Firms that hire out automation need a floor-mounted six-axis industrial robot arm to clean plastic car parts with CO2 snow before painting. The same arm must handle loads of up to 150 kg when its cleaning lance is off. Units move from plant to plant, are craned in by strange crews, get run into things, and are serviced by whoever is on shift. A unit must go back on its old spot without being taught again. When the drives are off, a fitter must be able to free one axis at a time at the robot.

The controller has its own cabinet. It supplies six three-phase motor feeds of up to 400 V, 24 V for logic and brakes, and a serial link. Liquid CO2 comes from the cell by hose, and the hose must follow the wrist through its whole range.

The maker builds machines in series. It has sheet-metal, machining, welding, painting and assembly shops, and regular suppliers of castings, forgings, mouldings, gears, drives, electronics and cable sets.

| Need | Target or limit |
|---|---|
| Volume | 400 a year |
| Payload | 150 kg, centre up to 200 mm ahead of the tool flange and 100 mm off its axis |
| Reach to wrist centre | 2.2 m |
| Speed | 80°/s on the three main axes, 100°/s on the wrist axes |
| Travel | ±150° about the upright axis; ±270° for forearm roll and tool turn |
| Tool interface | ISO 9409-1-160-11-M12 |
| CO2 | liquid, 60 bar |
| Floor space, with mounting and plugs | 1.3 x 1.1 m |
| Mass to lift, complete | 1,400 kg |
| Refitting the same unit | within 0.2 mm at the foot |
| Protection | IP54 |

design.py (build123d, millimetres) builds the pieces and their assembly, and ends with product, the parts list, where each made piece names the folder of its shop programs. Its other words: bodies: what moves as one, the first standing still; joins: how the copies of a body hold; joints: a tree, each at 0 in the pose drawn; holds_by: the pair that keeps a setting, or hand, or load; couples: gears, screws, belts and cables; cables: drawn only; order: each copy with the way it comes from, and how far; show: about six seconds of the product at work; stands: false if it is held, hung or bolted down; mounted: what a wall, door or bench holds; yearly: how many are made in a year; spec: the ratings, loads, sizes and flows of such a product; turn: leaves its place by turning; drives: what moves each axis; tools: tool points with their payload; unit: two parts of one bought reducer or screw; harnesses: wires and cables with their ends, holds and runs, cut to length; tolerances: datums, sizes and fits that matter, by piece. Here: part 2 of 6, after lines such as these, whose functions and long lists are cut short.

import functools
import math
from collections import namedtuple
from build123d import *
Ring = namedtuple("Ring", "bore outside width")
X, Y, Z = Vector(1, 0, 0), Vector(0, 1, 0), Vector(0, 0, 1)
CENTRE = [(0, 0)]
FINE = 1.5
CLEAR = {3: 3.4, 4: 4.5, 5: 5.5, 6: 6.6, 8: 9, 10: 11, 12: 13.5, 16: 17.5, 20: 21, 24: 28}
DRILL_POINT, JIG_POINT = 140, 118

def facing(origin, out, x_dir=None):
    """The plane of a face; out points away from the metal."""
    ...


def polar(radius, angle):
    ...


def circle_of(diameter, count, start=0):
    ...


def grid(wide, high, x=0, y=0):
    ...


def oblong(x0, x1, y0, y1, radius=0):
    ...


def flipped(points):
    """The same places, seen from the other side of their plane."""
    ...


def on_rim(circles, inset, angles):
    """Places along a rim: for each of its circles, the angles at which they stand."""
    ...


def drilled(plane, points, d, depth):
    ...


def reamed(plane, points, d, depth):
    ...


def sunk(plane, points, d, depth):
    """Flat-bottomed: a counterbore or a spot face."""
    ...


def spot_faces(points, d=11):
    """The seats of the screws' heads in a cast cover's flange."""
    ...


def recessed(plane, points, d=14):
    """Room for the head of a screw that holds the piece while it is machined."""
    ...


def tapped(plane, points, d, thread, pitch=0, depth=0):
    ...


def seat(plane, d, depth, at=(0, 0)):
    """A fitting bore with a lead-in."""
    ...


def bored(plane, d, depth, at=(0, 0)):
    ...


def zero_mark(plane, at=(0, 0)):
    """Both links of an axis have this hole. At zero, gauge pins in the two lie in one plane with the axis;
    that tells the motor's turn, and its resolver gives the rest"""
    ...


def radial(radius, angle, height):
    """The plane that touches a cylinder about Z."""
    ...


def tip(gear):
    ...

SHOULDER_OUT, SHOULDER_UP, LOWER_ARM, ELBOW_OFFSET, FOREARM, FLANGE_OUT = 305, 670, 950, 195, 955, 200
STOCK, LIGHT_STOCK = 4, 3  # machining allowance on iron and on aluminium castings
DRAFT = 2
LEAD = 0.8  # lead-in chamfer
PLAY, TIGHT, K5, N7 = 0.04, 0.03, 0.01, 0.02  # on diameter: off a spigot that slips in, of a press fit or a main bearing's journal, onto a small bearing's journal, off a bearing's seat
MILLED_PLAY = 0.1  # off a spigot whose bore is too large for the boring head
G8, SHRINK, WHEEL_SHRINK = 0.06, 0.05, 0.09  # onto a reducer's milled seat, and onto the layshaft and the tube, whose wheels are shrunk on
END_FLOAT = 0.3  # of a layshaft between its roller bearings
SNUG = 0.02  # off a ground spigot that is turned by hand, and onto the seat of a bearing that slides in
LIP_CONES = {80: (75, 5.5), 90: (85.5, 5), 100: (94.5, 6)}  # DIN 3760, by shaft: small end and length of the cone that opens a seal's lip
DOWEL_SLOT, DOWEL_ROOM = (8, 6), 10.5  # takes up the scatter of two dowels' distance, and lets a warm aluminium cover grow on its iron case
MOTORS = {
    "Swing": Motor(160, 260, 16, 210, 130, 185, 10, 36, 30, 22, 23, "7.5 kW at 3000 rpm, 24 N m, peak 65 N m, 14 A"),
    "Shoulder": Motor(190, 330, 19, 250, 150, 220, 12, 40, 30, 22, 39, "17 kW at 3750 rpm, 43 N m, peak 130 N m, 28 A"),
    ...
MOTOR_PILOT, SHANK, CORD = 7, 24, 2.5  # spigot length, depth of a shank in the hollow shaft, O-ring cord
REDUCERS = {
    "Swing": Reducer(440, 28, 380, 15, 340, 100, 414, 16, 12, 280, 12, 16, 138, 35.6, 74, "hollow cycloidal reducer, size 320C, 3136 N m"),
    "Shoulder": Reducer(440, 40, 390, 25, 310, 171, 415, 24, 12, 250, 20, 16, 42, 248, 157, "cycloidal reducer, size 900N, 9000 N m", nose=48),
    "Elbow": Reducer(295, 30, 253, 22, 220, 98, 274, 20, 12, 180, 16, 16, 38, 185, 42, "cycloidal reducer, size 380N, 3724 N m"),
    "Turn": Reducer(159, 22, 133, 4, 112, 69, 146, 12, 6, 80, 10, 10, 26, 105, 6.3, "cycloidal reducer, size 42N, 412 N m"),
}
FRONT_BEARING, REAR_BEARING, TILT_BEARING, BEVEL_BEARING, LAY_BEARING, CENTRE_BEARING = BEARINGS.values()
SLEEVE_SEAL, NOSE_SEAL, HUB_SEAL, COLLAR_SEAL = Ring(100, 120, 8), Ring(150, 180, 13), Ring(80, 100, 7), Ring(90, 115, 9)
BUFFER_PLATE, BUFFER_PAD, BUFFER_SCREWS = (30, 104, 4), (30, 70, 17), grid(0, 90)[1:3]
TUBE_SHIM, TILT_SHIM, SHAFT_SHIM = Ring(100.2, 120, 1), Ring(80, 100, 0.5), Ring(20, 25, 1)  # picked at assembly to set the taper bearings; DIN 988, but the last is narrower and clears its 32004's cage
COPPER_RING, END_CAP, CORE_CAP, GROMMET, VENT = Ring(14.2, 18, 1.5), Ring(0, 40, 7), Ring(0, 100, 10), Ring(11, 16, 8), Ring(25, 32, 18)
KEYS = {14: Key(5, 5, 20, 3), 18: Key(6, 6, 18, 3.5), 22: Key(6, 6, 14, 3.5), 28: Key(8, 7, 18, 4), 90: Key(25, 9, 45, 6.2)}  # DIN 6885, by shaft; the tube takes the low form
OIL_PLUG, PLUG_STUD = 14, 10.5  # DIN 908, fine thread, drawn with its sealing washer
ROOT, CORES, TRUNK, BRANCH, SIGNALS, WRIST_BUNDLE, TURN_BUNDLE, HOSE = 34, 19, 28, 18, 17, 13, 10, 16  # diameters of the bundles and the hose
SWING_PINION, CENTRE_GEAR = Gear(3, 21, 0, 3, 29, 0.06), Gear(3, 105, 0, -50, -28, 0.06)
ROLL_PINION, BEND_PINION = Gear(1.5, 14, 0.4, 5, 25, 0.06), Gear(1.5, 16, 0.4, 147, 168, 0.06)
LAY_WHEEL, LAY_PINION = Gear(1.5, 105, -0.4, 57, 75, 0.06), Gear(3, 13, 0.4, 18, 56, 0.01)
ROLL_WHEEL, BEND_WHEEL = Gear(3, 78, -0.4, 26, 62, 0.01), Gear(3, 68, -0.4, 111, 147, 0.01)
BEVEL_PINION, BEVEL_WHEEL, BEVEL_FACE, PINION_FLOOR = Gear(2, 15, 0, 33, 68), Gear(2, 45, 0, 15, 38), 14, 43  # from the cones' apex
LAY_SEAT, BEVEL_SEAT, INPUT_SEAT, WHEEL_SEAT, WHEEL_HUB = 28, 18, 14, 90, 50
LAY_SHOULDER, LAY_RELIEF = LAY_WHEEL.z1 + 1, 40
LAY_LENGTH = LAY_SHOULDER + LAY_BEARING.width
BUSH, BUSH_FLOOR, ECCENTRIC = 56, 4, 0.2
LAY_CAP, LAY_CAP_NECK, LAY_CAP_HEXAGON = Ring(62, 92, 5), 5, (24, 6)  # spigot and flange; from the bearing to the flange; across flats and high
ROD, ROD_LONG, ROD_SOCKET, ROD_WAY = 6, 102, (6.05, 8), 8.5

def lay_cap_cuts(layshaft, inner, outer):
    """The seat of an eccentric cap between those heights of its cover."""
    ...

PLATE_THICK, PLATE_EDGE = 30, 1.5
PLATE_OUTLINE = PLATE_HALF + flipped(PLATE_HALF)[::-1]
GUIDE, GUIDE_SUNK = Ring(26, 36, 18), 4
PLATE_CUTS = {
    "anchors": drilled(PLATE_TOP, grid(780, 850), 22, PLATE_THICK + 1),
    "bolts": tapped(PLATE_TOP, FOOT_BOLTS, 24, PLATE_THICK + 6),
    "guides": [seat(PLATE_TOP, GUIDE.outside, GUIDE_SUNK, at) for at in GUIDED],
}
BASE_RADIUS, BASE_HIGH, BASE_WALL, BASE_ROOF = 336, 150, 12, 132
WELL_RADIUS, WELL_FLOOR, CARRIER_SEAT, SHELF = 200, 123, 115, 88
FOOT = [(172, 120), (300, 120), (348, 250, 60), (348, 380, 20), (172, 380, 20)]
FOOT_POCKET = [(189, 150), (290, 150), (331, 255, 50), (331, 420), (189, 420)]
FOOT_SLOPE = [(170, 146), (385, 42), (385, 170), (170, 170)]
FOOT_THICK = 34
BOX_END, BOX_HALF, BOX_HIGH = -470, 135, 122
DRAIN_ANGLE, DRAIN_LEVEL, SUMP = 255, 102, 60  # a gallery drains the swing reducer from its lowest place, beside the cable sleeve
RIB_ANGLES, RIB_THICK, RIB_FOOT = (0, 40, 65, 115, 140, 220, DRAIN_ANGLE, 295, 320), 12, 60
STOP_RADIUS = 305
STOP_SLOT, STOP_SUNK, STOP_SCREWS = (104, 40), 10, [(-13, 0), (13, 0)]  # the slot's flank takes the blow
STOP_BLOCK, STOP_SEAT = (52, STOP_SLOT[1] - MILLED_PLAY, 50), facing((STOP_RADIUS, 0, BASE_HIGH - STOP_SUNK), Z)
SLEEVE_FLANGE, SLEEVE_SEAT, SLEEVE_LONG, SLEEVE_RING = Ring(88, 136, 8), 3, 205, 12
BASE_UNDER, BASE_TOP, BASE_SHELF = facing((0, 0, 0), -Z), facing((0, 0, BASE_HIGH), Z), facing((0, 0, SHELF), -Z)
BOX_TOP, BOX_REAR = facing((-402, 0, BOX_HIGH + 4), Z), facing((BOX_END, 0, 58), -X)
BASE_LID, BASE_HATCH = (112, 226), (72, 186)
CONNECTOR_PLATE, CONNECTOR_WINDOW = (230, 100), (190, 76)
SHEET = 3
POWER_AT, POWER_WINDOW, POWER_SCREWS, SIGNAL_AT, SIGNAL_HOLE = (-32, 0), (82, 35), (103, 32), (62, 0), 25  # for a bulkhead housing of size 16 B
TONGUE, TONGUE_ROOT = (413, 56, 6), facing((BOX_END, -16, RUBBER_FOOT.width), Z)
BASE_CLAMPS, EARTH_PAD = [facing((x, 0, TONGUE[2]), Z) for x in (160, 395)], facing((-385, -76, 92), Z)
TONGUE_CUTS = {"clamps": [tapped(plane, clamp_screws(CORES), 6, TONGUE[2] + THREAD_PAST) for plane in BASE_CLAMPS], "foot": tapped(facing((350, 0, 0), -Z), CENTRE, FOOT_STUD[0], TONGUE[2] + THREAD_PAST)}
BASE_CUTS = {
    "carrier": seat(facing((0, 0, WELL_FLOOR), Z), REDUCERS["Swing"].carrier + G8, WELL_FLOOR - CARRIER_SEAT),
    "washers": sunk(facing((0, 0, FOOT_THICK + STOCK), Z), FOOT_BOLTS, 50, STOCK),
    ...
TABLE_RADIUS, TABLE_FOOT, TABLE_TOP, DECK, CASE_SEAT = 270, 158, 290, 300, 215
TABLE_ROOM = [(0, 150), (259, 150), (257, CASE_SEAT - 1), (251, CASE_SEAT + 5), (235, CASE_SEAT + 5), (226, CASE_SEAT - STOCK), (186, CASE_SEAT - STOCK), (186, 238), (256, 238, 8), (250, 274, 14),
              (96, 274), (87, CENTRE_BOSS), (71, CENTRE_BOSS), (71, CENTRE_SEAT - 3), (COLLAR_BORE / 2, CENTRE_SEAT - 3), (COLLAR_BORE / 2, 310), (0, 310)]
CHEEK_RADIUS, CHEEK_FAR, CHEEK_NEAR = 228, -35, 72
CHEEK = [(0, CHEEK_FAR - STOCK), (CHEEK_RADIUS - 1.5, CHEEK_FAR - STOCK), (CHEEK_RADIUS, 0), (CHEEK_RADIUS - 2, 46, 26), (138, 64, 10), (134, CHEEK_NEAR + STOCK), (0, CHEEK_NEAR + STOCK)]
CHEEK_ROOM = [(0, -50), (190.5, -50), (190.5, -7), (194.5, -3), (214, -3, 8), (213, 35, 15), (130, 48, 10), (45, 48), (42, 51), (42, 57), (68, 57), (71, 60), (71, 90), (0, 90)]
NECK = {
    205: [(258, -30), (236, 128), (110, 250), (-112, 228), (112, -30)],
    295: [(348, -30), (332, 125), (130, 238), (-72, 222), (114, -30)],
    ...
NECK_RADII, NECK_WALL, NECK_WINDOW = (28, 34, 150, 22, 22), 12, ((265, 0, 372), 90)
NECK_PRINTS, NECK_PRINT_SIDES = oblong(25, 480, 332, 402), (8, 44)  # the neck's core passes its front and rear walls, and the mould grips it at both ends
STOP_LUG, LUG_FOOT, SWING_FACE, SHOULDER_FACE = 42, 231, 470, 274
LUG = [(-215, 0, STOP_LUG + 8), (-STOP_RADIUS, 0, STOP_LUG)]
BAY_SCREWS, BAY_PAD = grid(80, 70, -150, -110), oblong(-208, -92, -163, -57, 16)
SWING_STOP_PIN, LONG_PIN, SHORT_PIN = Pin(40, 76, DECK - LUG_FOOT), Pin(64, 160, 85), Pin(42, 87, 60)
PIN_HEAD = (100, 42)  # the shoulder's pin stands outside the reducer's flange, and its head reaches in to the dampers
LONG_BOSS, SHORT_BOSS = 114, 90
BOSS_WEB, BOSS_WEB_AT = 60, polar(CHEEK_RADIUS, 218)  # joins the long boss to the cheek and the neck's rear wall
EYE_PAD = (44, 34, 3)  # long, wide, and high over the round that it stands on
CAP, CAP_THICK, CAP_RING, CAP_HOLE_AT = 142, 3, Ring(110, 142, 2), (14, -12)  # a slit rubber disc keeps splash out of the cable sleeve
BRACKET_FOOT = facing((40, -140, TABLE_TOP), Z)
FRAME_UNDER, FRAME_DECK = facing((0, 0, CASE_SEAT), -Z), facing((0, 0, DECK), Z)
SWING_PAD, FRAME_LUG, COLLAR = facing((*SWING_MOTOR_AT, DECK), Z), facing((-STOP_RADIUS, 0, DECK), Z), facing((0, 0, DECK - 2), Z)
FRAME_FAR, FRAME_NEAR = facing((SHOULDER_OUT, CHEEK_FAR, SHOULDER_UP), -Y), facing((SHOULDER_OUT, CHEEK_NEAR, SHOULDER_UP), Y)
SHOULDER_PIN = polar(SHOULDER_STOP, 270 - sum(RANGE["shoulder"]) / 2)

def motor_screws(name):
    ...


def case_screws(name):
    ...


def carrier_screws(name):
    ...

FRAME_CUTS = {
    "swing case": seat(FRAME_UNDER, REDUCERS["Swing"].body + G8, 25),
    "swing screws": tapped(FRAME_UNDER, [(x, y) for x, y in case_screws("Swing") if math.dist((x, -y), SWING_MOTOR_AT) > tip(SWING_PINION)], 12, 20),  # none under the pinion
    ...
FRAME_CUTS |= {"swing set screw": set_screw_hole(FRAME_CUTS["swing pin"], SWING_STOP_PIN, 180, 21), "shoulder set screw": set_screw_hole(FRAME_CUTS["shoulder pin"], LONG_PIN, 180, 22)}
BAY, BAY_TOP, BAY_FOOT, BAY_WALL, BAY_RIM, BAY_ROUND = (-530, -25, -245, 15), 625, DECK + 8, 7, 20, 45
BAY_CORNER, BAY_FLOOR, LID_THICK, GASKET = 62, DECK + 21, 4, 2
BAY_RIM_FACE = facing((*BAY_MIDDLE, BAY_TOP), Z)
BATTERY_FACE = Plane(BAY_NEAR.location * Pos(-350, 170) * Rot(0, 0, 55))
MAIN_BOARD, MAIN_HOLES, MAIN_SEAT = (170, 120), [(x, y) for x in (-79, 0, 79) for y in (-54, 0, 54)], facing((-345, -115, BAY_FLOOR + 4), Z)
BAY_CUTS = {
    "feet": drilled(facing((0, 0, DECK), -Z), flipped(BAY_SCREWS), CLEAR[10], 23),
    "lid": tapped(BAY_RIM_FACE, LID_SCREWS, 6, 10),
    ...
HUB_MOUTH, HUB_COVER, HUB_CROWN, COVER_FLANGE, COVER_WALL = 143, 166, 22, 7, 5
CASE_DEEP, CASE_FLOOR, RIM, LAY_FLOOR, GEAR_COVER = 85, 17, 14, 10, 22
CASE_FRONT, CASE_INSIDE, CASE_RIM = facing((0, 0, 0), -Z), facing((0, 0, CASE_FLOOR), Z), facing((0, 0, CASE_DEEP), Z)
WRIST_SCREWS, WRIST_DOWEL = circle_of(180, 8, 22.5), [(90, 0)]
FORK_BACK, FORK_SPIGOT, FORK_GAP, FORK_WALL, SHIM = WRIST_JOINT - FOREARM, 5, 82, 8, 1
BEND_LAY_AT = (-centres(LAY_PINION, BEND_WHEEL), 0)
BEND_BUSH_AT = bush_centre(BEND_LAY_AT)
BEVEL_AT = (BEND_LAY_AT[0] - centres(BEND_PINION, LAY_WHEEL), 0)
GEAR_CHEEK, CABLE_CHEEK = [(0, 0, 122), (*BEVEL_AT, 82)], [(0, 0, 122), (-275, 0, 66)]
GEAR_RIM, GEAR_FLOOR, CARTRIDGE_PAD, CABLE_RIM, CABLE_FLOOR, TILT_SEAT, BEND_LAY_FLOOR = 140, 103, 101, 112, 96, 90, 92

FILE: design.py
FORK_NECK = [(-445, -90, 90, 90, 84), (-385, -106, 97, 90, 62), (-325, -123, 102, 87, 46), (-265, -131, 104, 80, 38), (-200, -131, 104, 74, 34), (-130, -131, 104, 72, 34)]  # x, y0, y1, half height, radius
FORK_NOSE = [(-244, 98), (-200, 56.5, 8), (-181, 52, 40), (-135, 0, 10)]
FORK_NOSE_ROOM = [(-246, 89), (-204, 49, 16), (-185, 45, 32), (-162, 19, 32)]
NOSE_FLANK = (Vector(FORK_NOSE[-2][:2]) - Vector(FORK_NOSE[-1][:2])).normalized()
# The tilt unit's round side comes flat onto a buffer 1.5 degrees past each end of its range. The drive's peak torque presses 4.5 into it
# and an overrun of 50 J presses 6, which is 3 degrees; the tool flange stays clear of the fork for 5
BUFFER_AT = Vector(FORK_NOSE[-1][:2]) + NOSE_FLANK * 26
BUFFER_SEATS = [facing((BUFFER_AT.X, 0, side * BUFFER_AT.Y), (NOSE_FLANK.Y, 0, -side * NOSE_FLANK.X), (NOSE_FLANK.X, 0, side * NOSE_FLANK.Y)) for side in (1, -1)]
PARTITION, FORK_WINDOW, CABLE_WAY = (36, 44), oblong(-318, -175, -38, 38, 25), (61, 0)
CARTRIDGE, CARTRIDGE_FLANGE, CARTRIDGE_SCREWS, INPUT_BODY, INPUT_FLANGE = 95, Ring(34, 122, 8), circle_of(109, 4, 45), 60, 13
FORK_REAR, FORK_TIES = facing((FORK_BACK, 0, 0), -X), [polar(94, a + b) for a in (90, 270) for b in (-9, 0, 9)]
FORK_GEARS, FORK_CABLES = facing((0, 0, 0), -Y), facing((0, 0, 0), Y)
# The bearing on the cable side is packed for life with 20 g of lithium EP grease, NLGI 2, between two lip seals
GREASE_BOSS, GREASE_TOP = 131, 123
TRAY, TRAY_POSTS, TRAY_POST = Ring(92, 192, 2), grid(0, 92, -118)[1:3], 14  # the harness of axis 6 coils on it
GEAR_SCREWS = on_rim(GEAR_CHEEK, RIM / 2, [(-100, -50, 0, 50, 100), (105, 155, 205, 255)])
GEAR_DOWELS = on_rim(GEAR_CHEEK, RIM / 2, [(75,), (230,)])
CABLE_SCREWS = on_rim(CABLE_CHEEK, RIM / 2, [(-100, -35, 35, 100), (105, 180, 255)])
FORK_CUTS = {
    "gear seal": seat(FORK_GEARS.offset(TILT_SEAT), HUB_SEAL.outside, TILT_SEAT - FORK_GAP + 1),
    "gear bearing": seat(FORK_GEARS.offset(GEAR_FLOOR), TILT_BEARING.outside - N7, GEAR_FLOOR - TILT_SEAT),
    "lay bush": seat(FORK_GEARS.offset(GEAR_FLOOR), BUSH, GEAR_FLOOR - BEND_LAY_FLOOR + BUSH_FLOOR, BEND_BUSH_AT),
    "cartridge pad": bored(FORK_GEARS.offset(GEAR_FLOOR), CARTRIDGE_FLANGE.outside + 2, GEAR_FLOOR - CARTRIDGE_PAD, BEVEL_AT),
    "cartridge": seat(FORK_GEARS.offset(CARTRIDGE_PAD), CARTRIDGE, CARTRIDGE_PAD - FORK_GAP + 1, BEVEL_AT),
    "cartridge screws": tapped(FORK_GEARS.offset(CARTRIDGE_PAD), [(BEVEL_AT[0] + x, y) for x, y in CARTRIDGE_SCREWS], 5, 13),
    "gear cover": tapped(FORK_GEARS.offset(GEAR_RIM), GEAR_SCREWS, 6, 12),
    "gear dowels": reamed(FORK_GEARS.offset(GEAR_RIM), GEAR_DOWELS, 6 - TIGHT, 10),
    "cable seal": seat(FORK_CABLES.offset(TILT_SEAT), HUB_SEAL.outside, TILT_SEAT - FORK_GAP + 1),
    "cable bearing": seat(FORK_CABLES.offset(GREASE_TOP - COLLAR_SEAL.width), TILT_BEARING.outside - N7, GREASE_TOP - COLLAR_SEAL.width - TILT_SEAT),
    "collar seal": seat(FORK_CABLES.offset(GREASE_TOP), COLLAR_SEAL.outside, COLLAR_SEAL.width),
    "tray": tapped(FORK_CABLES.offset(GREASE_TOP), TRAY_POSTS, 4, 10),
    "cable cover": tapped(FORK_CABLES.offset(CABLE_RIM), CABLE_SCREWS, 6, 11),
    "input": seat(FORK_REAR.offset(FORK_SPIGOT), INPUT_BODY, 37),
    "motor screws": tapped(FORK_REAR.offset(FORK_SPIGOT), motor_screws("Bend"), 6, 14),
    "cable way": drilled(FORK_REAR.offset(FORK_SPIGOT), [CABLE_WAY], 21, 38),
    "buffers": [tapped(plane, BUFFER_SCREWS, 6, 7.5) for plane in BUFFER_SEATS],
    "tube screws": tapped(FORK_REAR, WRIST_SCREWS, 12, 21),
    "dowel": reamed(FORK_REAR, WRIST_DOWEL, 6 - TIGHT, 10),
    "zero": zero_mark(facing((0, CABLE_RIM - 9, CABLE_CHEEK[0][2]), Z)),
    "tooling": [recessed(FORK_REAR, FORK_TIES), drilled(FORK_REAR, FORK_TIES, CLEAR[5], 44)],
}
WRIST_COVER, WRIST_COVER_ROOM, WRIST_COVER_BOSS = 36, 30, 106
BEND_CAP_SEAT = BEND_LAY_FLOOR + LAY_LENGTH + END_FLOAT + LAY_CAP_NECK - GEAR_RIM
WRIST_COVER_CUTS = {
    **lay_cap_cuts(BEND_LAY_AT, WRIST_COVER_ROOM, BEND_CAP_SEAT),
    "screws": drilled(CASE_FRONT, flipped(GEAR_SCREWS), CLEAR[6], WRIST_COVER),
    "dowel": reamed(CASE_FRONT, flipped(GEAR_DOWELS[:1]), 6, DOWEL_ROOM),
    "heads": sunk(facing((0, 0, WRIST_COVER), Z), GEAR_SCREWS, 11, 5),
    "oil faces": sunk(facing((0, 0, WRIST_COVER + 5), Z), grid(0, 130, 35)[1:3], 32, 2),
    "oil": tapped(facing((0, 0, WRIST_COVER + 3), Z), grid(0, 130, 35)[1:3], OIL_PLUG, 12, FINE),
}
CABLE_DOME = [(0, 108, -275, 52), (13, 106, -262, 52), (25, 101, -190, 56), (35, 91, -105, 58), (41, 72, -40, 54)]  # height, radius at the axis, place and radius of the tail
CABLE_COVER_CUTS = {"screws": drilled(CASE_FRONT, CABLE_SCREWS, CLEAR[6], COVER_FLANGE + 1), "heads": spot_faces(CABLE_SCREWS)}
TIE_BAR, TIE_SHEET, TIE_BACK, TIE_SCREWS = (24, 24, 70), 3, -18, grid(0, 12, -33)[1:3]  # foot, wide, long; holds the harness behind the bend motor

TILT_RADIUS, TILT_FRONT, TILT_BACK, TILT_SIDE, TILT_BOSS, TILT_ROOM, HUB_PILOT = 79, 91.5, -68, 80, 47, 54, 3
MOTOR_PLATE, PLATE_PILOT, TILT_CAP = 16, 134, 46
HUB_FOOT, HUB_CONE = TILT_SIDE - HUB_PILOT, LIP_CONES[HUB_SEAL.bore]
LEAD_GROOVE = (18, 22)  # lets the motor's leads and their plugs slide in with it
WHEEL_SCREWS, WHEEL_DOWELS, TRUNNION_SCREWS = [polar(27, a) for a in (45, 90, 135, 225, 270, 315)], circle_of(54, 2), [polar(31, a) for a in (40, 90, 140, 220, 270, 320)]
TILT_NOSE, TILT_TAIL = facing((TILT_FRONT, 0, 0), X), facing((TILT_BACK, 0, 0), -X)
CAP_SCREWS = circle_of(142, 4)
TILT_CUTS = {
    "case screws": tapped(TILT_NOSE, case_screws("Turn"), 6, 14),
    "plate": seat(TILT_NOSE, PLATE_PILOT, 4),
    "cap screws": tapped(TILT_TAIL, CAP_SCREWS, 6, 11),
    "wheel": seat(FORK_GEARS.offset(TILT_SIDE), HUB_CONE[0], HUB_PILOT),
    "wheel screws": tapped(FORK_GEARS.offset(HUB_FOOT), WHEEL_SCREWS, 10, 15.5),
    "wheel dowels": reamed(FORK_GEARS.offset(HUB_FOOT), WHEEL_DOWELS, 12, 12),
    "cables": sunk(FORK_CABLES.offset(TILT_SIDE), CENTRE, 44, TILT_SIDE - TILT_ROOM + 1),
    "trunnion": seat(FORK_CABLES.offset(TILT_SIDE), HUB_CONE[0], HUB_PILOT),
    "trunnion screws": tapped(FORK_CABLES.offset(HUB_FOOT), TRUNNION_SCREWS, 8, 15),
    "zero": zero_mark(Plane.XY.offset(TILT_RADIUS)),
}
TILT_CAP_CUTS = {"screws": drilled(CASE_FRONT, CAP_SCREWS, CLEAR[6], COVER_FLANGE + 1), "heads": spot_faces(CAP_SCREWS)}
# The leads of motor 6 end in plug pairs on a disc in the trunnion's mouth. A clip on that disc holds the harness
PLUG_CARRIER, CARRIER_WINDOWS = Ring(0, 76, 2), {"p": (-7, 7), "s": (-7, -7)}
CARRIER_SCREWS, CLIP_POST = circle_of(65, 2), (17.5, 0)

# ---------------------------------------------------------------- flange and tool, along Z from the flange's face

FLANGE, FLANGE_RECESS, TOOL_CIRCLE = Ring(100, 190, 16), 8, 160  # ISO 9409-1-160-11-M12
FLANGE_SEAT = TILT_FRONT + MOTOR_PLATE + REDUCERS["Turn"].length - FLANGE_OUT
TOOL_PLATE, TOOL_SCREWS, TOOL_PIN = Ring(0, 184, 14), circle_of(TOOL_CIRCLE, 6, 30), circle_of(TOOL_CIRCLE, 1)
DIAMOND_HEAD, DIAMOND = (12, 11.5), (10, 17)  # the spigot centres the tool plate, and the pin's two lands only clock it
DIAMOND_SHANK = (8, 12)  # the head's shoulder lies on the tool plate, so the pin is shut in the flange's blind hole
JAW, JAW_SCREWS, JAW_GAP = (56, 50, 15), grid(36, 36), 1
LANCE, LANCE_UP, LANCE_THREAD, LANCE_STUD = Ring(12, 20, 460), 185, 14, 18
LANCE_WAIST = (19, LANCE_UP - JAW[0] / 2 - 0.1, LANCE_UP + JAW[0] / 2 + 0.1)  # sets the tool point
FLANGE_CUTS = {
    "tool": tapped(Plane.XY, circle_of(TOOL_CIRCLE, 12)[1:], 12, FLANGE.width + 4, depth=FLANGE.width + 4.5),
    "pin": reamed(Plane.XY, TOOL_PIN, 12, 12),
    "screws": drilled(Plane.XY.offset(-FLANGE_RECESS), carrier_screws("Turn"), CLEAR[10], 1 - FLANGE_SEAT - FLANGE_RECESS),
    "heads": sunk(Plane.XY.offset(-FLANGE_RECESS), carrier_screws("Turn"), 18, 10),  # the heads leave the whole recess to a tool's spigot
    "zero": zero_mark(radial(FLANGE.outside / 2, 135, -FLANGE.width / 2)),
}
TOOL_PLATE_CUTS = {
    "screws": drilled(Plane.XY.offset(TOOL_PLATE.width), TOOL_SCREWS, CLEAR[12], TOOL_PLATE.width + 1),
    "heads": sunk(Plane.XY.offset(TOOL_PLATE.width), TOOL_SCREWS, 20, 4),
    "pin": reamed(Plane.XY.offset(TOOL_PLATE.width), TOOL_PIN, DIAMOND_SHANK[0] - TIGHT, TOOL_PLATE.width + 1),
    "jaws": tapped(Plane.XY.offset(TOOL_PLATE.width), JAW_SCREWS, 6, 11),
}
JAW_CUTS = {"screws": drilled(Plane.XY.offset(JAW[2]), JAW_SCREWS, CLEAR[6], JAW[2] + 1)}

# ---------------------------------------------------------------- turned pieces: steps of (diameter, from, to), outside and inside

Turned = namedtuple("Turned", "outside inside", defaults=((),))  # a gap between two steps is a cone


def coned(seal, d, z0, z1):
    """The last steps of a shaft that enters a seal against its lip."""
    small, long = LIP_CONES[seal.bore]
    return [(d, z0, z1 - long), (small, z1, z1)]


CARTRIDGE_TOP, BEVEL_TOP = CARTRIDGE_PAD + SHIM + CARTRIDGE_FLANGE.width, BEND_PINION.z0
INPUT_FACE = BEVEL_AT[0] - FORK_BACK + FORK_SPIGOT + SHIM  # the input cartridge and its shaft are drawn from the cones' apex
INPUT_END = INPUT_FACE + INPUT_FLANGE
INPUT_NECK = INPUT_END - MOTORS["Bend"].reach
INPUT_REAR = INPUT_NECK - 6 - BEVEL_BEARING.width
HUB_TOP, TRUNNION_TOP, TRUNNION_RIM = TILT_SEAT + TILT_BEARING.width, 114, GREASE_TOP + TRAY.width
HUB_NOSE = [(HUB_CONE[0] - PLAY, HUB_FOOT, TILT_SIDE), (HUB_SEAL.bore - PLAY, TILT_SIDE + HUB_CONE[1], TILT_SEAT)]  # pilot, cone and seal land pass freely through the bearing
SPACER_FOOT, INPUT_FRONT = BEVEL_WHEEL.z1 + BEVEL_BEARING.width, BEVEL_PINION.z1 + BEVEL_BEARING.width
SPACER = Ring(21, 25, BEVEL_TOP - BEVEL_BEARING.width - SPACER_FOOT)  # faced to length at assembly to set the taper bearings

PIN_NECK, PIN_CONE = LONG_PIN.length - PIN_HEAD[1], (PIN_HEAD[0] - LONG_PIN.d) / 2
HEADED_PIN = Turned([(LONG_PIN.d - MILLED_PLAY, -LONG_PIN.sunk, PIN_NECK - PIN_CONE), (PIN_HEAD[0], PIN_NECK, LONG_PIN.length)])
GUIDE_SLEEVE = Turned([(GUIDE.outside - PLAY, 0, GUIDE.width)], [(GUIDE.bore, 0, GUIDE.width)])
CABLE_SLEEVE = Turned([(SLEEVE_FLANGE.outside, -SLEEVE_FLANGE.width, 0), *coned(SLEEVE_SEAL, SLEEVE_SEAL.bore - MILLED_PLAY, 0, SLEEVE_LONG)], [(SLEEVE_FLANGE.bore, -SLEEVE_FLANGE.width, SLEEVE_LONG)])
SWING_BLANK = Turned([(MOTORS["Swing"].bore + TIGHT, -SHANK, 0), (34, 0, SWING_PINION.z0), (2 * tip(SWING_PINION), SWING_PINION.z0, SWING_PINION.z1)])
ROLL_BLANK = Turned([(MOTORS["Roll"].bore + TIGHT, -SHANK, 0), (18.4, 0, ROLL_PINION.z0), (2 * tip(ROLL_PINION), ROLL_PINION.z0, ROLL_PINION.z1)])
LAYSHAFT = Turned([(LAY_BEARING.bore + K5, 0, LAY_BEARING.width), (26, LAY_BEARING.width, LAY_PINION.z0), (2 * tip(LAY_PINION), LAY_PINION.z0, LAY_PINION.z1),
                   (LAY_SEAT + SHRINK, LAY_PINION.z1, LAY_SHOULDER), (LAY_BEARING.bore + K5, LAY_SHOULDER, LAY_LENGTH)])
LAY_BLANK = Turned([(34, LAY_PINION.z1, LAY_WHEEL.z0), (2 * tip(LAY_WHEEL), LAY_WHEEL.z0, LAY_WHEEL.z1), (34, LAY_WHEEL.z1, LAY_SHOULDER)], [(LAY_SEAT, LAY_PINION.z1, LAY_SHOULDER)])
BUSH_BLANK = Turned([(BUSH - SNUG, -BUSH_FLOOR, LAY_BEARING.width)], [(LAY_RELIEF, -1, LAY_BEARING.width)])
LAY_CAP_BACK = -LAY_CAP_NECK - LAY_CAP.width
LAY_CAP_END = LAY_CAP_BACK - LAY_CAP_HEXAGON[1]
LAY_CAP_BLANK = Turned([(30, LAY_CAP_END, LAY_CAP_BACK), (LAY_CAP.outside, LAY_CAP_BACK, -LAY_CAP_NECK), (LAY_CAP.bore - SNUG, -LAY_CAP_NECK, LAY_BEARING.width)], BUSH_BLANK.inside)
ROLL_WHEEL_BLANK = Turned([(110, 0, ROLL_WHEEL.z0), (2 * tip(ROLL_WHEEL), ROLL_WHEEL.z0, ROLL_WHEEL.z1)], [(WHEEL_SEAT, 0, WHEEL_HUB), (200, WHEEL_HUB, ROLL_WHEEL.z1)])
BEND_WHEEL_BLANK = Turned([*HUB_NOSE, (TILT_BEARING.bore + TIGHT, TILT_SEAT, HUB_TOP), (88, HUB_TOP, BEND_WHEEL.z0), (2 * tip(BEND_WHEEL), BEND_WHEEL.z0, BEND_WHEEL.z1)], [(176, 124, BEND_WHEEL.z1)])
TRUNNION = Turned([*HUB_NOSE, (TILT_BEARING.bore + TIGHT, TILT_SEAT, HUB_TOP + TILT_SHIM.width), *coned(COLLAR_SEAL, COLLAR_SEAL.bore, HUB_TOP + TILT_SHIM.width, TRUNNION_RIM)],
                  [(44, HUB_FOOT, TRUNNION_TOP), (PLUG_CARRIER.outside + 2, TRUNNION_TOP, TRUNNION_RIM)])
BEVEL_SHAFT = Turned([(BEVEL_SEAT + TIGHT, BEVEL_WHEEL.z0 + 1, BEVEL_WHEEL.z1 + 1), (BEVEL_BEARING.bore + K5, BEVEL_WHEEL.z1 + 1, BEVEL_TOP), (2 * tip(BEND_PINION), BEND_PINION.z0, BEND_PINION.z1)])
BEVEL_CARTRIDGE = Turned(
    [(58, BEVEL_WHEEL.z1 + 1, 80), (CARTRIDGE - 2 * PLAY, 80, CARTRIDGE_PAD + SHIM), (CARTRIDGE_FLANGE.outside, CARTRIDGE_PAD + SHIM, CARTRIDGE_TOP), (56, CARTRIDGE_TOP, BEVEL_TOP)],
    [(BEVEL_BEARING.outside - N7, BEVEL_WHEEL.z1 + 1, BEVEL_WHEEL.z1 + 15), (36, BEVEL_WHEEL.z1 + 15, BEVEL_TOP - 15), (BEVEL_BEARING.outside - N7, BEVEL_TOP - 15, BEVEL_TOP)])
INPUT_SHAFT = Turned([(INPUT_SEAT + TIGHT, PINION_FLOOR + 1, BEVEL_PINION.z1 + 1), (BEVEL_BEARING.bore + K5, BEVEL_PINION.z1 + 1, INPUT_FRONT + SHAFT_SHIM.width), (22, INPUT_FRONT + SHAFT_SHIM.width, INPUT_REAR - 3),
                      (BEVEL_BEARING.bore + K5, INPUT_REAR - 3, INPUT_NECK - 1), (MOTORS["Bend"].bore - PLAY, INPUT_NECK - 1, INPUT_NECK + SHANK - 1)])  # slides on its key in the motor
INPUT_CARTRIDGE = Turned(
    [(54, BEVEL_PINION.z1 + 1, INPUT_FACE - 36), (INPUT_BODY - PLAY, INPUT_FACE - 36, INPUT_FACE), (MOTORS["Bend"].corner, INPUT_FACE, INPUT_END)],
    [(BEVEL_BEARING.outside - N7, BEVEL_PINION.z1 + 1, BEVEL_PINION.z1 + 15), (36, BEVEL_PINION.z1 + 15, INPUT_REAR), (BEVEL_BEARING.outside - N7, INPUT_REAR, INPUT_END - 7.5), (MOTORS["Bend"].pilot, INPUT_END - 7.5, INPUT_END)])
TURN_PLATE = Turned([(PLATE_PILOT - PLAY, -3, 0), (2 * TILT_RADIUS, 0, MOTOR_PLATE)], [(MOTORS["Turn"].pilot, -3, MOTOR_PLATE - 4.5), (REDUCERS["Turn"].body, MOTOR_PLATE - 4.5, MOTOR_PLATE)])
TOOL_FLANGE = Turned([(124, FLANGE_SEAT - 3, -FLANGE.width), (FLANGE.outside, -FLANGE.width, 0)], [(REDUCERS["Turn"].carrier, FLANGE_SEAT - 3, FLANGE_SEAT), (END_CAP.outside, FLANGE_SEAT, -FLANGE_RECESS), (FLANGE.bore, -FLANGE_RECESS, 0)])
TOOL_DISC = Turned([(FLANGE.bore - PLAY, -5, 0), (TOOL_PLATE.outside, 0, TOOL_PLATE.width)])
LANCE_TUBE = Turned([(LANCE.outside, 0, LANCE.width)], [(LANCE.bore, 0, LANCE.width)])
NOZZLE, NOZZLE_RELIEF = Turned([(LANCE_THREAD, -LANCE_STUD, 0), (26, 0, 42), (18, 42, 54)]), (11.7, -3, 0)
# The orifice meters about 50 kg of liquid CO2 an hour, which turns to snow in the barrel.
NOZZLE_CUTS = {"barrel": drilled(Plane.XY.offset(54), CENTRE, 6, 67), "orifice": drilled(facing((0, 0, -LANCE_STUD), -Z), CENTRE, 0.8, 5)}
LANCE_CUTS = {"top": tapped(CASE_FRONT, CENTRE, LANCE_THREAD, 20, FINE), "tip": tapped(Plane.XY.offset(LANCE.width), CENTRE, LANCE_THREAD, 20, FINE)}
SLEEVE_CUTS = {"screws": drilled(CASE_FRONT.offset(SLEEVE_FLANGE.width), BASE_CUTS["sleeve screws"].points, CLEAR[6], SLEEVE_FLANGE.width + 1)}
LAY_WHEEL_CUTS = {"web": drilled(Plane.XY.offset(LAY_WHEEL.z1), circle_of(100, 6, 30), 32, LAY_WHEEL.z1 - LAY_WHEEL.z0 + 1)}
ROLL_WHEEL_CUTS = {"web": drilled(Plane.XY.offset(WHEEL_HUB), circle_of(170, 10, 18), 25, WHEEL_HUB - ROLL_WHEEL.z0 + 1)}
LAYSHAFT_CUTS = {"rod": drilled(CASE_FRONT, CENTRE, ROD_WAY, LAY_LENGTH + 1)}
ECCENTRIC_CUTS = {"bore": seat(Plane.XY.offset(LAY_BEARING.width), LAY_BEARING.outside - N7, LAY_BEARING.width, (ECCENTRIC, 0)), "rod": drilled(Plane.XY, CENTRE, ROD, ROD_SOCKET[1] + 3)}
BUSH_CUTS = ECCENTRIC_CUTS | {"mark": drilled(Plane.XY.offset(LAY_BEARING.width), [(-25.8, 0)], 2, 1)}
LAY_CAP_CUTS = ECCENTRIC_CUTS | {"mark": drilled(CASE_FRONT.offset(-LAY_CAP_END), [(-9, 0)], 2, 1)}
BEND_WHEEL_CUTS = {"screws": drilled(CASE_FRONT.offset(-HUB_FOOT), WHEEL_SCREWS, CLEAR[10], 48), "dowels": reamed(CASE_FRONT.offset(-HUB_FOOT), WHEEL_DOWELS, 12 - TIGHT, 12.5),
                   "web": drilled(CASE_FRONT.offset(-BEND_WHEEL.z0), circle_of(140, 8), 25, 14)}
TRUNNION_CUTS = {"screws": drilled(Plane.XY.offset(TRUNNION_TOP), TRUNNION_SCREWS, CLEAR[8], 39), "heads": sunk(Plane.XY.offset(TRUNNION_TOP), TRUNNION_SCREWS, 14, 8.5),
                 "carrier": tapped(Plane.XY.offset(TRUNNION_TOP), CARRIER_SCREWS, 4, 10)}
BEVEL_SHAFT_CUTS = {"end": tapped(CASE_FRONT.offset(-BEVEL_WHEEL.z0 - 1), CENTRE, 6, 15)}
INPUT_SHAFT_CUTS = {"end": tapped(CASE_FRONT.offset(-PINION_FLOOR - 1), CENTRE, 5, 11)}

BEVEL_CARTRIDGE_CUTS = {"screws": drilled(Plane.XY.offset(CARTRIDGE_TOP), CARTRIDGE_SCREWS, CLEAR[5], CARTRIDGE_FLANGE.width + 1), "oil": drilled(Plane.XY.offset(CARTRIDGE_TOP), circle_of(76, 2, 90), 8, 31)}
INPUT_CARTRIDGE_CUTS = {"screws": drilled(Plane.XY.offset(INPUT_END), motor_screws("Bend"), CLEAR[6], INPUT_FLANGE + 1), "cable way": bored(Plane.XY.offset(INPUT_END), 28, INPUT_FLANGE + 1, (64, 0))}
OIL_PORTS = [radial(TILT_RADIUS, angle, 7.5) for angle in (32.5, 212.5)]  # axis 6 is filled at one and drained at the other
TURN_PLATE_CUTS = {
    "case": drilled(CASE_FRONT, case_screws("Turn"), CLEAR[6], MOTOR_PLATE + 1),
    "motor": tapped(CASE_FRONT.offset(3), motor_screws("Turn"), 6, MOTOR_PLATE + 1),
    "oil": [tapped(plane, CENTRE, 8, 11, 1) for plane in OIL_PORTS],
    "oil ways": [drilled(plane, CENTRE, 5, TILT_RADIUS - MOTORS["Turn"].pilot / 2 + 1) for plane in OIL_PORTS],
    "zero": zero_mark(radial(TILT_RADIUS, 135, MOTOR_PLATE / 2)),
}


def stop_pin(pin):
    return Turned([(pin.d - MILLED_PLAY, -pin.sunk, pin.length)])


def ring_groove(diameter, middle):
    """The groove (root, from, to) of an O-ring in a spigot."""
    return diameter - 1.6 * CORD, middle - 0.66 * CORD, middle + 0.66 * CORD


# ---------------------------------------------------------------- sketches and features

def outline(points, plane=Plane.XY):
    """A polygon; a third number rounds that corner."""
    with BuildSketch(plane) as sketch:
        Polygon(*[p[:2] for p in points], align=None)
        for x, y, *radius in points:
            if any(radius):
                fillet(sketch.vertices().sort_by_distance((x, y))[0], radius[0])
    return sketch.sketch


def belt(circles, plane=Plane.XY):
    """The outline that a belt takes round circles (x, y, radius), listed anticlockwise."""
    pairs = list(zip(circles, circles[1:] + circles[:1]))
    normals = [math.degrees(math.atan2(b[1] - a[1], b[0] - a[0]) - math.acos((a[2] - b[2]) / math.dist(a[:2], b[:2]))) for a, b in pairs]
    with BuildSketch(plane) as sketch:
        with BuildLine():
            for (a, b), arrive, leave in zip(pairs, normals[-1:] + normals, normals):
                ThreePointArc(*on_rim([a], 0, [(arrive, arrive + (leave - arrive) % 360 / 2, leave)]))
                Line(*on_rim([a, b], 0, [(leave,), (leave,)]))
        make_face()
    return sketch.sketch


def disc(diameter, plane=Plane.XY, points=CENTRE):
    with BuildSketch(plane) as sketch:
        with Locations(*points):
            Circle(diameter / 2)
    return sketch.sketch


def slot(long, wide, plane=Plane.XY):
    with BuildSketch(plane) as sketch:
        SlotOverall(long, wide)
    return sketch.sketch


def inset(points, by):
    """The corners of an anticlockwise polygon whose sides have moved inward."""
    corners = [Vector(p) for p in points]
    normals = [Z.cross(b - a).normalized() for a, b in zip(corners, corners[1:] + corners[:1])]
    return [tuple(p + (m + n) * (by / (1 + m.dot(n))))[:2] for p, m, n in zip(corners, normals[-1:] + normals, normals)]


def spun(profile, plane=Plane.XY):
    """A body of revolution from (radius, height) about the plane's normal."""
    with BuildPart() as body:
        revolve(outline(profile, Plane(plane.origin, plane.x_dir, -plane.y_dir)), Axis(plane.origin, plane.z_dir))
    return body.part


def boss(sketch, height, edge=0, draft=DRAFT):
    """A drafted extrusion with its far edge rounded."""
    with BuildPart() as body:
        extrude(sketch, height, taper=draft)
        if edge:
            fillet(body.edges().group_by(Axis((0, 0, 0), sketch.faces()[0].normal_at()))[-1], edge)
    return body.part


def eye_pad(x, parting, crown):
    long, wide, high = EYE_PAD
    return boss(outline(oblong(x - long / 2, x + long / 2, crown - 9, crown + high), facing((0, parting, 0), -Y)), wide, draft=1.5)


def blend(casting, bodies, radius):
    """Adds bodies to the casting that is being built, with a fillet where they meet it."""
    add(bodies)
    fillet(casting.edges(Select.NEW), radius)


def lofted(sections):
    with BuildPart() as body:
        loft(sections)
    return body.part


def each_cut(cuts):
    return [cut for entry in cuts.values() for cut in (entry if isinstance(entry, list) else [entry])]


def pilot_drill(cut):
    """Diameter and depth of the drill that opens a hole."""
    return {"tap": (round(cut.d - cut.pitch + 0.01, 1), cut.depth), "ream": (round(cut.d - 0.2, 1), cut.depth + 1), "gauge": (cut.d - 0.2, cut.depth)}.get(cut.kind, (cut.d, cut.depth))


def machine(cuts):
    """Cuts bores and holes out of the piece that is being built."""
    tools = []
    for cut in each_cut(cuts):
        r, (drill, deep) = cut.d / 2, pilot_drill(cut)
        point = [(drill / 2, -deep), (0, -deep - drill / 2 / math.tan(math.radians(DRILL_POINT / 2)))]
        wall = {
            "drill": [(r, 0), *point],
            "tap": [(r, 0), (r, -cut.thread), (drill / 2, -cut.thread), *point],
            "ream": [(r, 0), (r, -cut.depth), (drill / 2, -cut.depth), *point],
            **dict.fromkeys(("jig", "gauge"), [(r, 0), (r, -deep), (0, -deep - r / math.tan(math.radians(JIG_POINT / 2)))]),
            "seat": [(r + LEAD, 0), (r, -LEAD), (r, -cut.depth), (0, -cut.depth)],
        }.get(cut.kind, [(r, 0), (r, -cut.depth), (0, -cut.depth)])
        tool = spun([(0, 0.5), (wall[0][0], 0.5), *wall])
        tools += [cut.plane.location * Pos(x, y) * tool for x, y in cut.points]
    add(tools, mode=Mode.SUBTRACT)


def face_off(plane, wide=2000, high=2000):
    """Takes the casting's allowance off a face of the piece that is being built."""
    extrude(outline(grid(wide, high), plane), 2 * STOCK, mode=Mode.SUBTRACT)


def contour(steps, hollow=False, ends=(True, True)):
    """(radius, height) along the steps of a shaft or a bore, with a lead-in on each corner that stands out."""
    side, points = -1 if hollow else 1, []
    for k, (d, z0, z1) in enumerate(steps):
        for z, way, beside, free in ((z0, 1, steps[max(k - 1, 0):k], ends[0]), (z1, -1, steps[k + 1:k + 2], ends[1])):
            rise = side * (d - beside[0][0]) / 2 * (z in beside[0][1:]) if beside else free
            corner = [(d / 2 - side * 0.5, z), (d / 2, z + way * 0.5)] if rise >= 1 and z1 - z0 > 1.5 else [(d / 2, z + way * (0 < rise < 0.2))]
            points += corner[::way]
    return list(dict.fromkeys(points))


def section(piece):
    """Half the section of a turned piece, in the XZ plane."""
    low, high = piece.outside[0][1], piece.outside[-1][2]
    inside = [(0, low), (0, high)]
    if piece.inside:
        floor = piece.inside[0][1]
        inside = [(0, low), (0, floor)] * (floor > low) + contour(piece.inside, True, (floor == low, True))
    return outline(contour(piece.outside) + inside[::-1], Plane.XZ)


def chamfered(points):
    """A profile whose third numbers have become chamfers on its square corners."""
    out = []
    for before, (r, z, *size), after in zip(points[-1:] + points, points, points[1:] + points[:1]):
        here = Vector(r, z)
        out += [tuple(here + (Vector(p[:2]) - here).normalized() * size[0])[:2] for p in (before, after)] if size else [(r, z)]
    return out


def half_tooth(module, teeth, shift, radius, backlash):
    """Half the angle that a 20 degree involute tooth takes up at a radius."""
    angle, pitch = math.radians(20), module * teeth / 2
    there = math.acos(min(pitch * math.cos(angle) / radius, 1))
    thick = module * (math.pi / 2 + 2 * shift * math.tan(angle)) - backlash
    return math.degrees(thick / 2 / pitch + math.tan(angle) - angle - math.tan(there) + there)


def toothed(gear, plane):
    """The outline of a spur gear, with a tooth on +X."""
    outer = tip(gear)
    root = outer - 2.25 * gear.module
    start = max(root, gear.module * gear.teeth / 2 * math.cos(math.radians(20)))
    flank = [(r, half_tooth(*gear[:3], r, gear.thinned)) for r in (start + (outer - start) * (k / 4) ** 1.5 for k in range(5))]
    step, foot, land = 360 / gear.teeth, flank[0][1], flank[-1][1]
    with BuildLine() as tooth:
        for side in (-1, 1):
            Spline(*[polar(r, side * a) for r, a in flank])
            if start > root:
                Line(polar(root, side * foot), polar(start, side * foot))
        ThreePointArc(polar(outer, -land), polar(outer, 0), polar(outer, land))
        ThreePointArc(polar(root, foot), polar(root, step / 2), polar(root, step - foot))
    return plane * Wire([edge.rotate(Axis.Z, k * step) for k in range(gear.teeth) for edge in tooth.edges()])


def key_seat(shaft, height):
    """The floor of the key's seat in a shaft."""
    return radial(shaft / 2 - KEYS[shaft].sunk, 0, height)


def keyway_top(shaft):
    return shaft / 2 - KEYS[shaft].sunk + KEYS[shaft].height + 0.3


def keyway(shaft, z0, z1):
    half = KEYS[shaft].width / 2
    extrude(outline(oblong(0, keyway_top(shaft), -half, half), Plane.XY.offset(z0)), z1 - z0, mode=Mode.SUBTRACT)


def turned(piece, cuts=None, gear=None, keys=(), broached=False, grooves=()):
    """A turned piece with its teeth, key seats (shaft, height), keyway, grooves (root, from, to) and holes."""
    with BuildPart() as part:
        if gear:
            extrude(Face(toothed(gear, Plane.XY.offset(gear.z0))), gear.z1 - gear.z0, dir=Z)
            rim = 2 * tip(gear) - 5 * gear.module
            revolve(section(Turned([(rim if z0 == gear.z0 else d, z0, z1) for d, z0, z1 in piece.outside])), Axis.Z)
            if piece.inside:
                bore = contour(piece.inside, True, (piece.inside[0][1] == piece.outside[0][1], True))
                add(spun([(0, bore[0][1]), *bore, (0, bore[-1][1])]), mode=Mode.SUBTRACT)
        else:
            revolve(section(piece), Axis.Z)
        for root, z0, z1 in grooves:
            add(spun(oblong(root / 2, root, z0, z1)), mode=Mode.SUBTRACT)
        for shaft, height in keys:
            add(key_seat(shaft, height).location * make_key(shaft), mode=Mode.SUBTRACT)
        if broached:
            keyway(*piece.inside[0])
        if cuts:
            machine(cuts)
    return part.part


def cut_sheet(sketch, thick, *holes):
    """A flat piece with holes (diameter, places)."""
    with BuildPart() as part:
        extrude(sketch, thick)
        for diameter, points in holes:
            extrude(disc(diameter, points=points), thick, mode=Mode.SUBTRACT)
    return part.part


def rounded(size, radius, plane=Plane.XY, at=(0, 0)):
    return outline([(*p, radius) for p in grid(*size, *at)], plane)


# ---------------------------------------------------------------- base

def make_floor_plate():
    with BuildPart() as plate:
        extrude(outline(PLATE_OUTLINE), PLATE_THICK)
        chamfer(plate.edges().group_by(Axis.Z)[-1], PLATE_EDGE)
        machine(PLATE_CUTS)
    return plate.part


@functools.cache
def base_skin():
    ground, top = Plane.XY.offset(-STOCK), BASE_HIGH + STOCK
    with BuildPart() as foot:
        add(boss(outline(FOOT, ground), BASE_HIGH - 6))
        extrude(outline(FOOT_SLOPE, Plane.YZ), 400, mode=Mode.SUBTRACT)
        pocket = [(x, -y, *p[2:]) for (x, y), p in zip(inset([p[:2] for p in FOOT_POCKET], -4), FOOT_POCKET)]
        add(boss(outline(pocket, facing((0, 0, BASE_HIGH), -Z)), BASE_HIGH - FOOT_THICK - STOCK + 1, 6, 1.5), mode=Mode.SUBTRACT)
        mirror(about=Plane.XZ)
        mirror(about=Plane.YZ)
    with BuildPart() as skin:
        add(spun([(0, -STOCK), (BASE_RADIUS + 3, -STOCK), (BASE_RADIUS - 2, top, 10), (0, top)]))
        add(foot.part)
        blend(skin, boss(outline(oblong(BOX_END + 2, -250, -BOX_HALF, BOX_HALF, 16), ground), BOX_HIGH + STOCK, 8), 6)
        add(boss(rounded(BASE_LID, 10, BOX_TOP.offset(-8)), 8 + STOCK))
        extrude(rounded(CONNECTOR_PLATE, 8, BOX_REAR), -14)
        add(spun([(0, WELL_FLOOR), (WELL_RADIUS, WELL_FLOOR, 6), (WELL_RADIUS + 1.5, top), (0, top)]), mode=Mode.SUBTRACT)
    return skin.part


@functools.cache
def base_room():
    """The ribbed hollow under the base and the tunnel to its sockets"""
    ground, inner = Plane.XY.offset(-2 * STOCK), BOX_HALF - BASE_WALL
    with BuildPart() as room:
        add(spun([(0, -2 * STOCK), (BASE_RADIUS - BASE_WALL + 3, -2 * STOCK), (BASE_RADIUS - BASE_WALL - 1, BASE_ROOF, 8), (WELL_RADIUS + 16, BASE_ROOF, 8),
                  (WELL_RADIUS + 13, SHELF + 18, 8), (WELL_RADIUS - 35, SHELF, 20), (46, SHELF), (46, BASE_HIGH), (0, BASE_HIGH)]))
        add(boss(outline(oblong(BOX_END + 2 + BASE_WALL, -280, -inner, inner, 16), ground), BOX_HIGH - BASE_WALL + 2 * STOCK, 8))
        roof = facing((0, 0, BASE_ROOF + 1), -Z)
        rib = boss(outline(oblong(WELL_RADIUS - 30, BASE_RADIUS, -RIB_THICK / 2 - 1, RIB_THICK / 2 + 1), roof), BASE_ROOF - RIB_FOOT, 3, 1.5)
        add([Rot(0, 0, angle) * rib for angle in RIB_ANGLES], mode=Mode.SUBTRACT)
        add(boss(rounded((92, 60), 8, roof, (STOP_RADIUS - 10, 0)), 27, 4), mode=Mode.SUBTRACT)
        add(Rot(0, 0, DRAIN_ANGLE) * boss(outline(oblong(WELL_RADIUS - 45, BASE_RADIUS, -19, 19), roof), BASE_ROOF - SHELF + 5, 5, 1.5), mode=Mode.SUBTRACT)
        extrude(outline(oblong(-9, 9, -54, 9, 6), EARTH_PAD.offset(2)), -22, mode=Mode.SUBTRACT)
        extrude(rounded(BASE_HATCH, 12, BOX_TOP), 24, both=True)
        extrude(rounded(CONNECTOR_WINDOW, 10, BOX_REAR), 24, both=True)
    return room.part


def make_base():
    with BuildPart() as base:
        add(base_skin())
        add(base_room(), mode=Mode.SUBTRACT)
        face_off(BASE_UNDER)
        face_off(BASE_TOP)
        face_off(BOX_TOP, BASE_LID[0] + 2, BASE_LID[1] + 2)
        extrude(slot(*STOP_SLOT, STOP_SEAT), STOP_SUNK + 1, mode=Mode.SUBTRACT)
        machine(BASE_CUTS)
    return base.part


def make_guide_sleeve():
    return turned(GUIDE_SLEEVE)


def make_cable_sleeve():
    return turned(CABLE_SLEEVE, SLEEVE_CUTS, grooves=[ring_groove(SLEEVE_SEAL.bore, SLEEVE_RING)])


def make_base_lid():
    return cut_sheet(rounded(BASE_LID, 10), SHEET, (CLEAR[6], BASE_CUTS["lid"].points))


def make_connector_plate():
    with BuildPart() as plate:
        add(cut_sheet(rounded(CONNECTOR_PLATE, 8), SHEET, (CLEAR[6], BASE_CUTS["connector plate"].points), (CLEAR[4], grid(*POWER_SCREWS, *POWER_AT)), (SIGNAL_HOLE + 0.4, [SIGNAL_AT])))
        extrude(rounded(POWER_WINDOW, 3, at=POWER_AT), SHEET, mode=Mode.SUBTRACT)
    return plate.part


def make_clamp_tongue():
    long, wide, thick = TONGUE
    with BuildPart() as tongue:
        extrude(outline([(0, -wide / 2), (long, -wide / 2, 8), (long, wide / 2, 8), (0, wide / 2)]), thick)
        machine(TONGUE_CUTS)
    return tongue.part


STOP_BLOCK_CUTS = {"screws": drilled(Plane.XY.offset(STOP_BLOCK[2]), STOP_SCREWS, CLEAR[12], STOP_BLOCK[2] + 1), "heads": sunk(Plane.XY.offset(STOP_BLOCK[2]), STOP_SCREWS, 20, 12)}


def make_stop_block():
    with BuildPart() as block:
        extrude(rounded(STOP_BLOCK[:2], 0), STOP_BLOCK[2])
        machine(STOP_BLOCK_CUTS)
    return block.part


def make_stop_pin():
    return turned(stop_pin(SWING_STOP_PIN))


def make_shoulder_stop_pin():
    return turned(HEADED_PIN)


def make_elbow_stop_pin():
    return turned(stop_pin(SHORT_PIN))


# ---------------------------------------------------------------- frame

SHOULDER_AXIS = facing((SHOULDER_OUT, 0, SHOULDER_UP), Y, Z)


def neck(wall=0):
    return lofted([outline([(*p, r - wall) for p, r in zip(inset(corners, wall * 1.2), NECK_RADII)], Plane.XY.offset(z)) for z, corners in NECK.items()])


@functools.cache
def frame_skin():
    deck, pad = Plane.XY.offset(TABLE_TOP - 14), DECK + STOCK - TABLE_TOP + 14
    side = MOTORS["Swing"].side + 4
    with BuildPart() as skin:
        add(spun(CHEEK, SHOULDER_AXIS))
        blend(skin, neck(), 6)
        add(spun([(0, TABLE_FOOT - STOCK), (TABLE_RADIUS, TABLE_FOOT - STOCK), (TABLE_RADIUS, TABLE_TOP, 26), (88, TABLE_TOP, 4), (85, DECK - 2, 3), (0, DECK - 2)], facing((0, 0, 0), Z, -Y)))
        add(boss(disc(LONG_BOSS, FRAME_FAR.offset(CHEEK_FAR), [SHOULDER_PIN]), STOCK - CHEEK_FAR))
        add(eye_pad(SHOULDER_OUT, 0, SHOULDER_UP + CHEEK_RADIUS))
        add(boss(rounded((side, side), 28, facing(SWING_PAD.offset(STOCK).origin, -Z)), 52, 22))
        add(boss(outline(BAY_PAD, deck), pad))
        add(boss(belt(LUG, Plane.XY.offset(LUG_FOOT)), DECK - LUG_FOOT + STOCK))
    return skin.part


@functools.cache
def frame_rooms():
    """The oil rooms of table and cheek, and the dry hollow of the neck"""
    pin_boss = boss(disc(LONG_BOSS - 2, FRAME_FAR, [SHOULDER_PIN]), -LONG_PIN.sunk - NECK_WALL, draft=0)
    with BuildPart() as table:
        add(spun(TABLE_ROOM))
        extrude(disc(26, FRAME_UNDER, FRAME_CUTS["swing screws"].points), -31, mode=Mode.SUBTRACT)
        extrude(disc(24, BRACKET_FOOT, FRAME_CUTS["bracket"].points), -21, mode=Mode.SUBTRACT)
    with BuildPart() as hollow:
        add(neck(NECK_WALL))
        split(bisect_by=Plane.XY.offset(TABLE_TOP + 1))
        extrude(disc(2 * CHEEK_RADIUS + 2, SHOULDER_AXIS), 300, both=True, mode=Mode.SUBTRACT)
        add(pin_boss, mode=Mode.SUBTRACT)
        extrude(disc(BOSS_WEB, FRAME_FAR, [BOSS_WEB_AT]), -LONG_PIN.sunk - NECK_WALL, mode=Mode.SUBTRACT)
        extrude(disc(NECK_WINDOW[1], facing(NECK_WINDOW[0], -Y)), 50)
        add(boss(outline(NECK_PRINTS, facing((0, 0, 0), -Y)), NECK_PRINT_SIDES[0], 6))
        add(boss(outline(flipped(NECK_PRINTS)[::-1], facing((0, 0, 0), Y)), NECK_PRINT_SIDES[1], 18))
    with BuildPart() as cheek:
        add(spun(CHEEK_ROOM, SHOULDER_AXIS))
        add(pin_boss, mode=Mode.SUBTRACT)
        extrude(disc(28, FRAME_NEAR, motor_screws("Shoulder")), -31, mode=Mode.SUBTRACT)
    return table.part, cheek.part, hollow.part


def make_frame():
    with BuildPart() as frame:
        add(frame_skin())
        add(frame_rooms(), mode=Mode.SUBTRACT)
        face_off(FRAME_FAR, 530, 530)
        face_off(FRAME_UNDER.offset(CASE_SEAT - TABLE_FOOT))
        extrude(disc(SHOULDER_FACE, FRAME_NEAR), 2 * STOCK, mode=Mode.SUBTRACT)
        extrude(disc(SWING_FACE, FRAME_UNDER), 2 * STOCK, mode=Mode.SUBTRACT)
        extrude(outline(oblong(-350, -66, -170, 200), FRAME_DECK), 2 * STOCK, mode=Mode.SUBTRACT)
        machine(FRAME_CUTS)
    return frame.part


def make_sleeve_cap():
    x, y = CAP_HOLE_AT
    with BuildPart() as cap:
        add(cut_sheet(disc(CAP), CAP_THICK, (CLEAR[4], FRAME_CUTS["cap"].points), (CORES + 3, [CAP_HOLE_AT])))
        extrude(outline(oblong(-CAP, x, y - 0.2, y + 0.2)), CAP_THICK, mode=Mode.SUBTRACT)
    return cap.part


def make_cap_ring():
    return cut_sheet(disc(CAP_RING.outside), CAP_RING.width, (CLEAR[4], FRAME_CUTS["cap"].points), (CAP_RING.bore, CENTRE))


def make_swing_pinion():
    return turned(SWING_BLANK, gear=SWING_PINION, keys=[(MOTORS["Swing"].bore, -SHANK / 2)])


def bay_outline(step=0, plane=Plane.XY):
    return rounded((BAY[1] - BAY[0] - 2 * step, BAY[3] - BAY[2] - 2 * step), BAY_CORNER - step, plane)


@functools.cache
def bay_skin():
    with BuildPart() as skin:
        add(boss(bay_outline(0, facing(BAY_RIM_FACE.origin, -Z)), BAY_TOP - BAY_FOOT, BAY_ROUND))
        add(boss(bay_outline(0, BAY_RIM_FACE), LIGHT_STOCK))
        blend(skin, boss(outline(flipped(BAY_PAD), facing((0, 0, BAY_FOOT + 3), -Z)), BAY_FOOT + 3 - DECK + LIGHT_STOCK), 4)
    return skin.part


@functools.cache
def bay_room():
    floor = Plane.XY.offset(BAY_FOOT + 1)
    with BuildPart() as room:
        add(boss(bay_outline(BAY_WALL, facing(BAY_RIM_FACE.offset(-16).origin, -Z)), BAY_TOP - BAY_FOOT - 16 - BAY_WALL, BAY_ROUND - BAY_WALL))
        extrude(bay_outline(BAY_RIM, BAY_RIM_FACE), 20, both=True)
        add(boss(disc(28, floor, BAY_SCREWS), BAY_FLOOR - BAY_FOOT - 1), mode=Mode.SUBTRACT)
        extrude(disc(14, MAIN_SEAT, MAIN_HOLES), -14, mode=Mode.SUBTRACT)
        extrude(disc(20, BATTERY_FACE, BAY_CUTS["battery cover"].points), -17, mode=Mode.SUBTRACT)
    return room.part


def make_board_bay():
    with BuildPart() as bay:
        add(bay_skin())
        add(bay_room(), mode=Mode.SUBTRACT)
        face_off(BAY_RIM_FACE)
        face_off(BAY_CUTS["feet"].plane)
        machine(BAY_CUTS)
    return bay.part
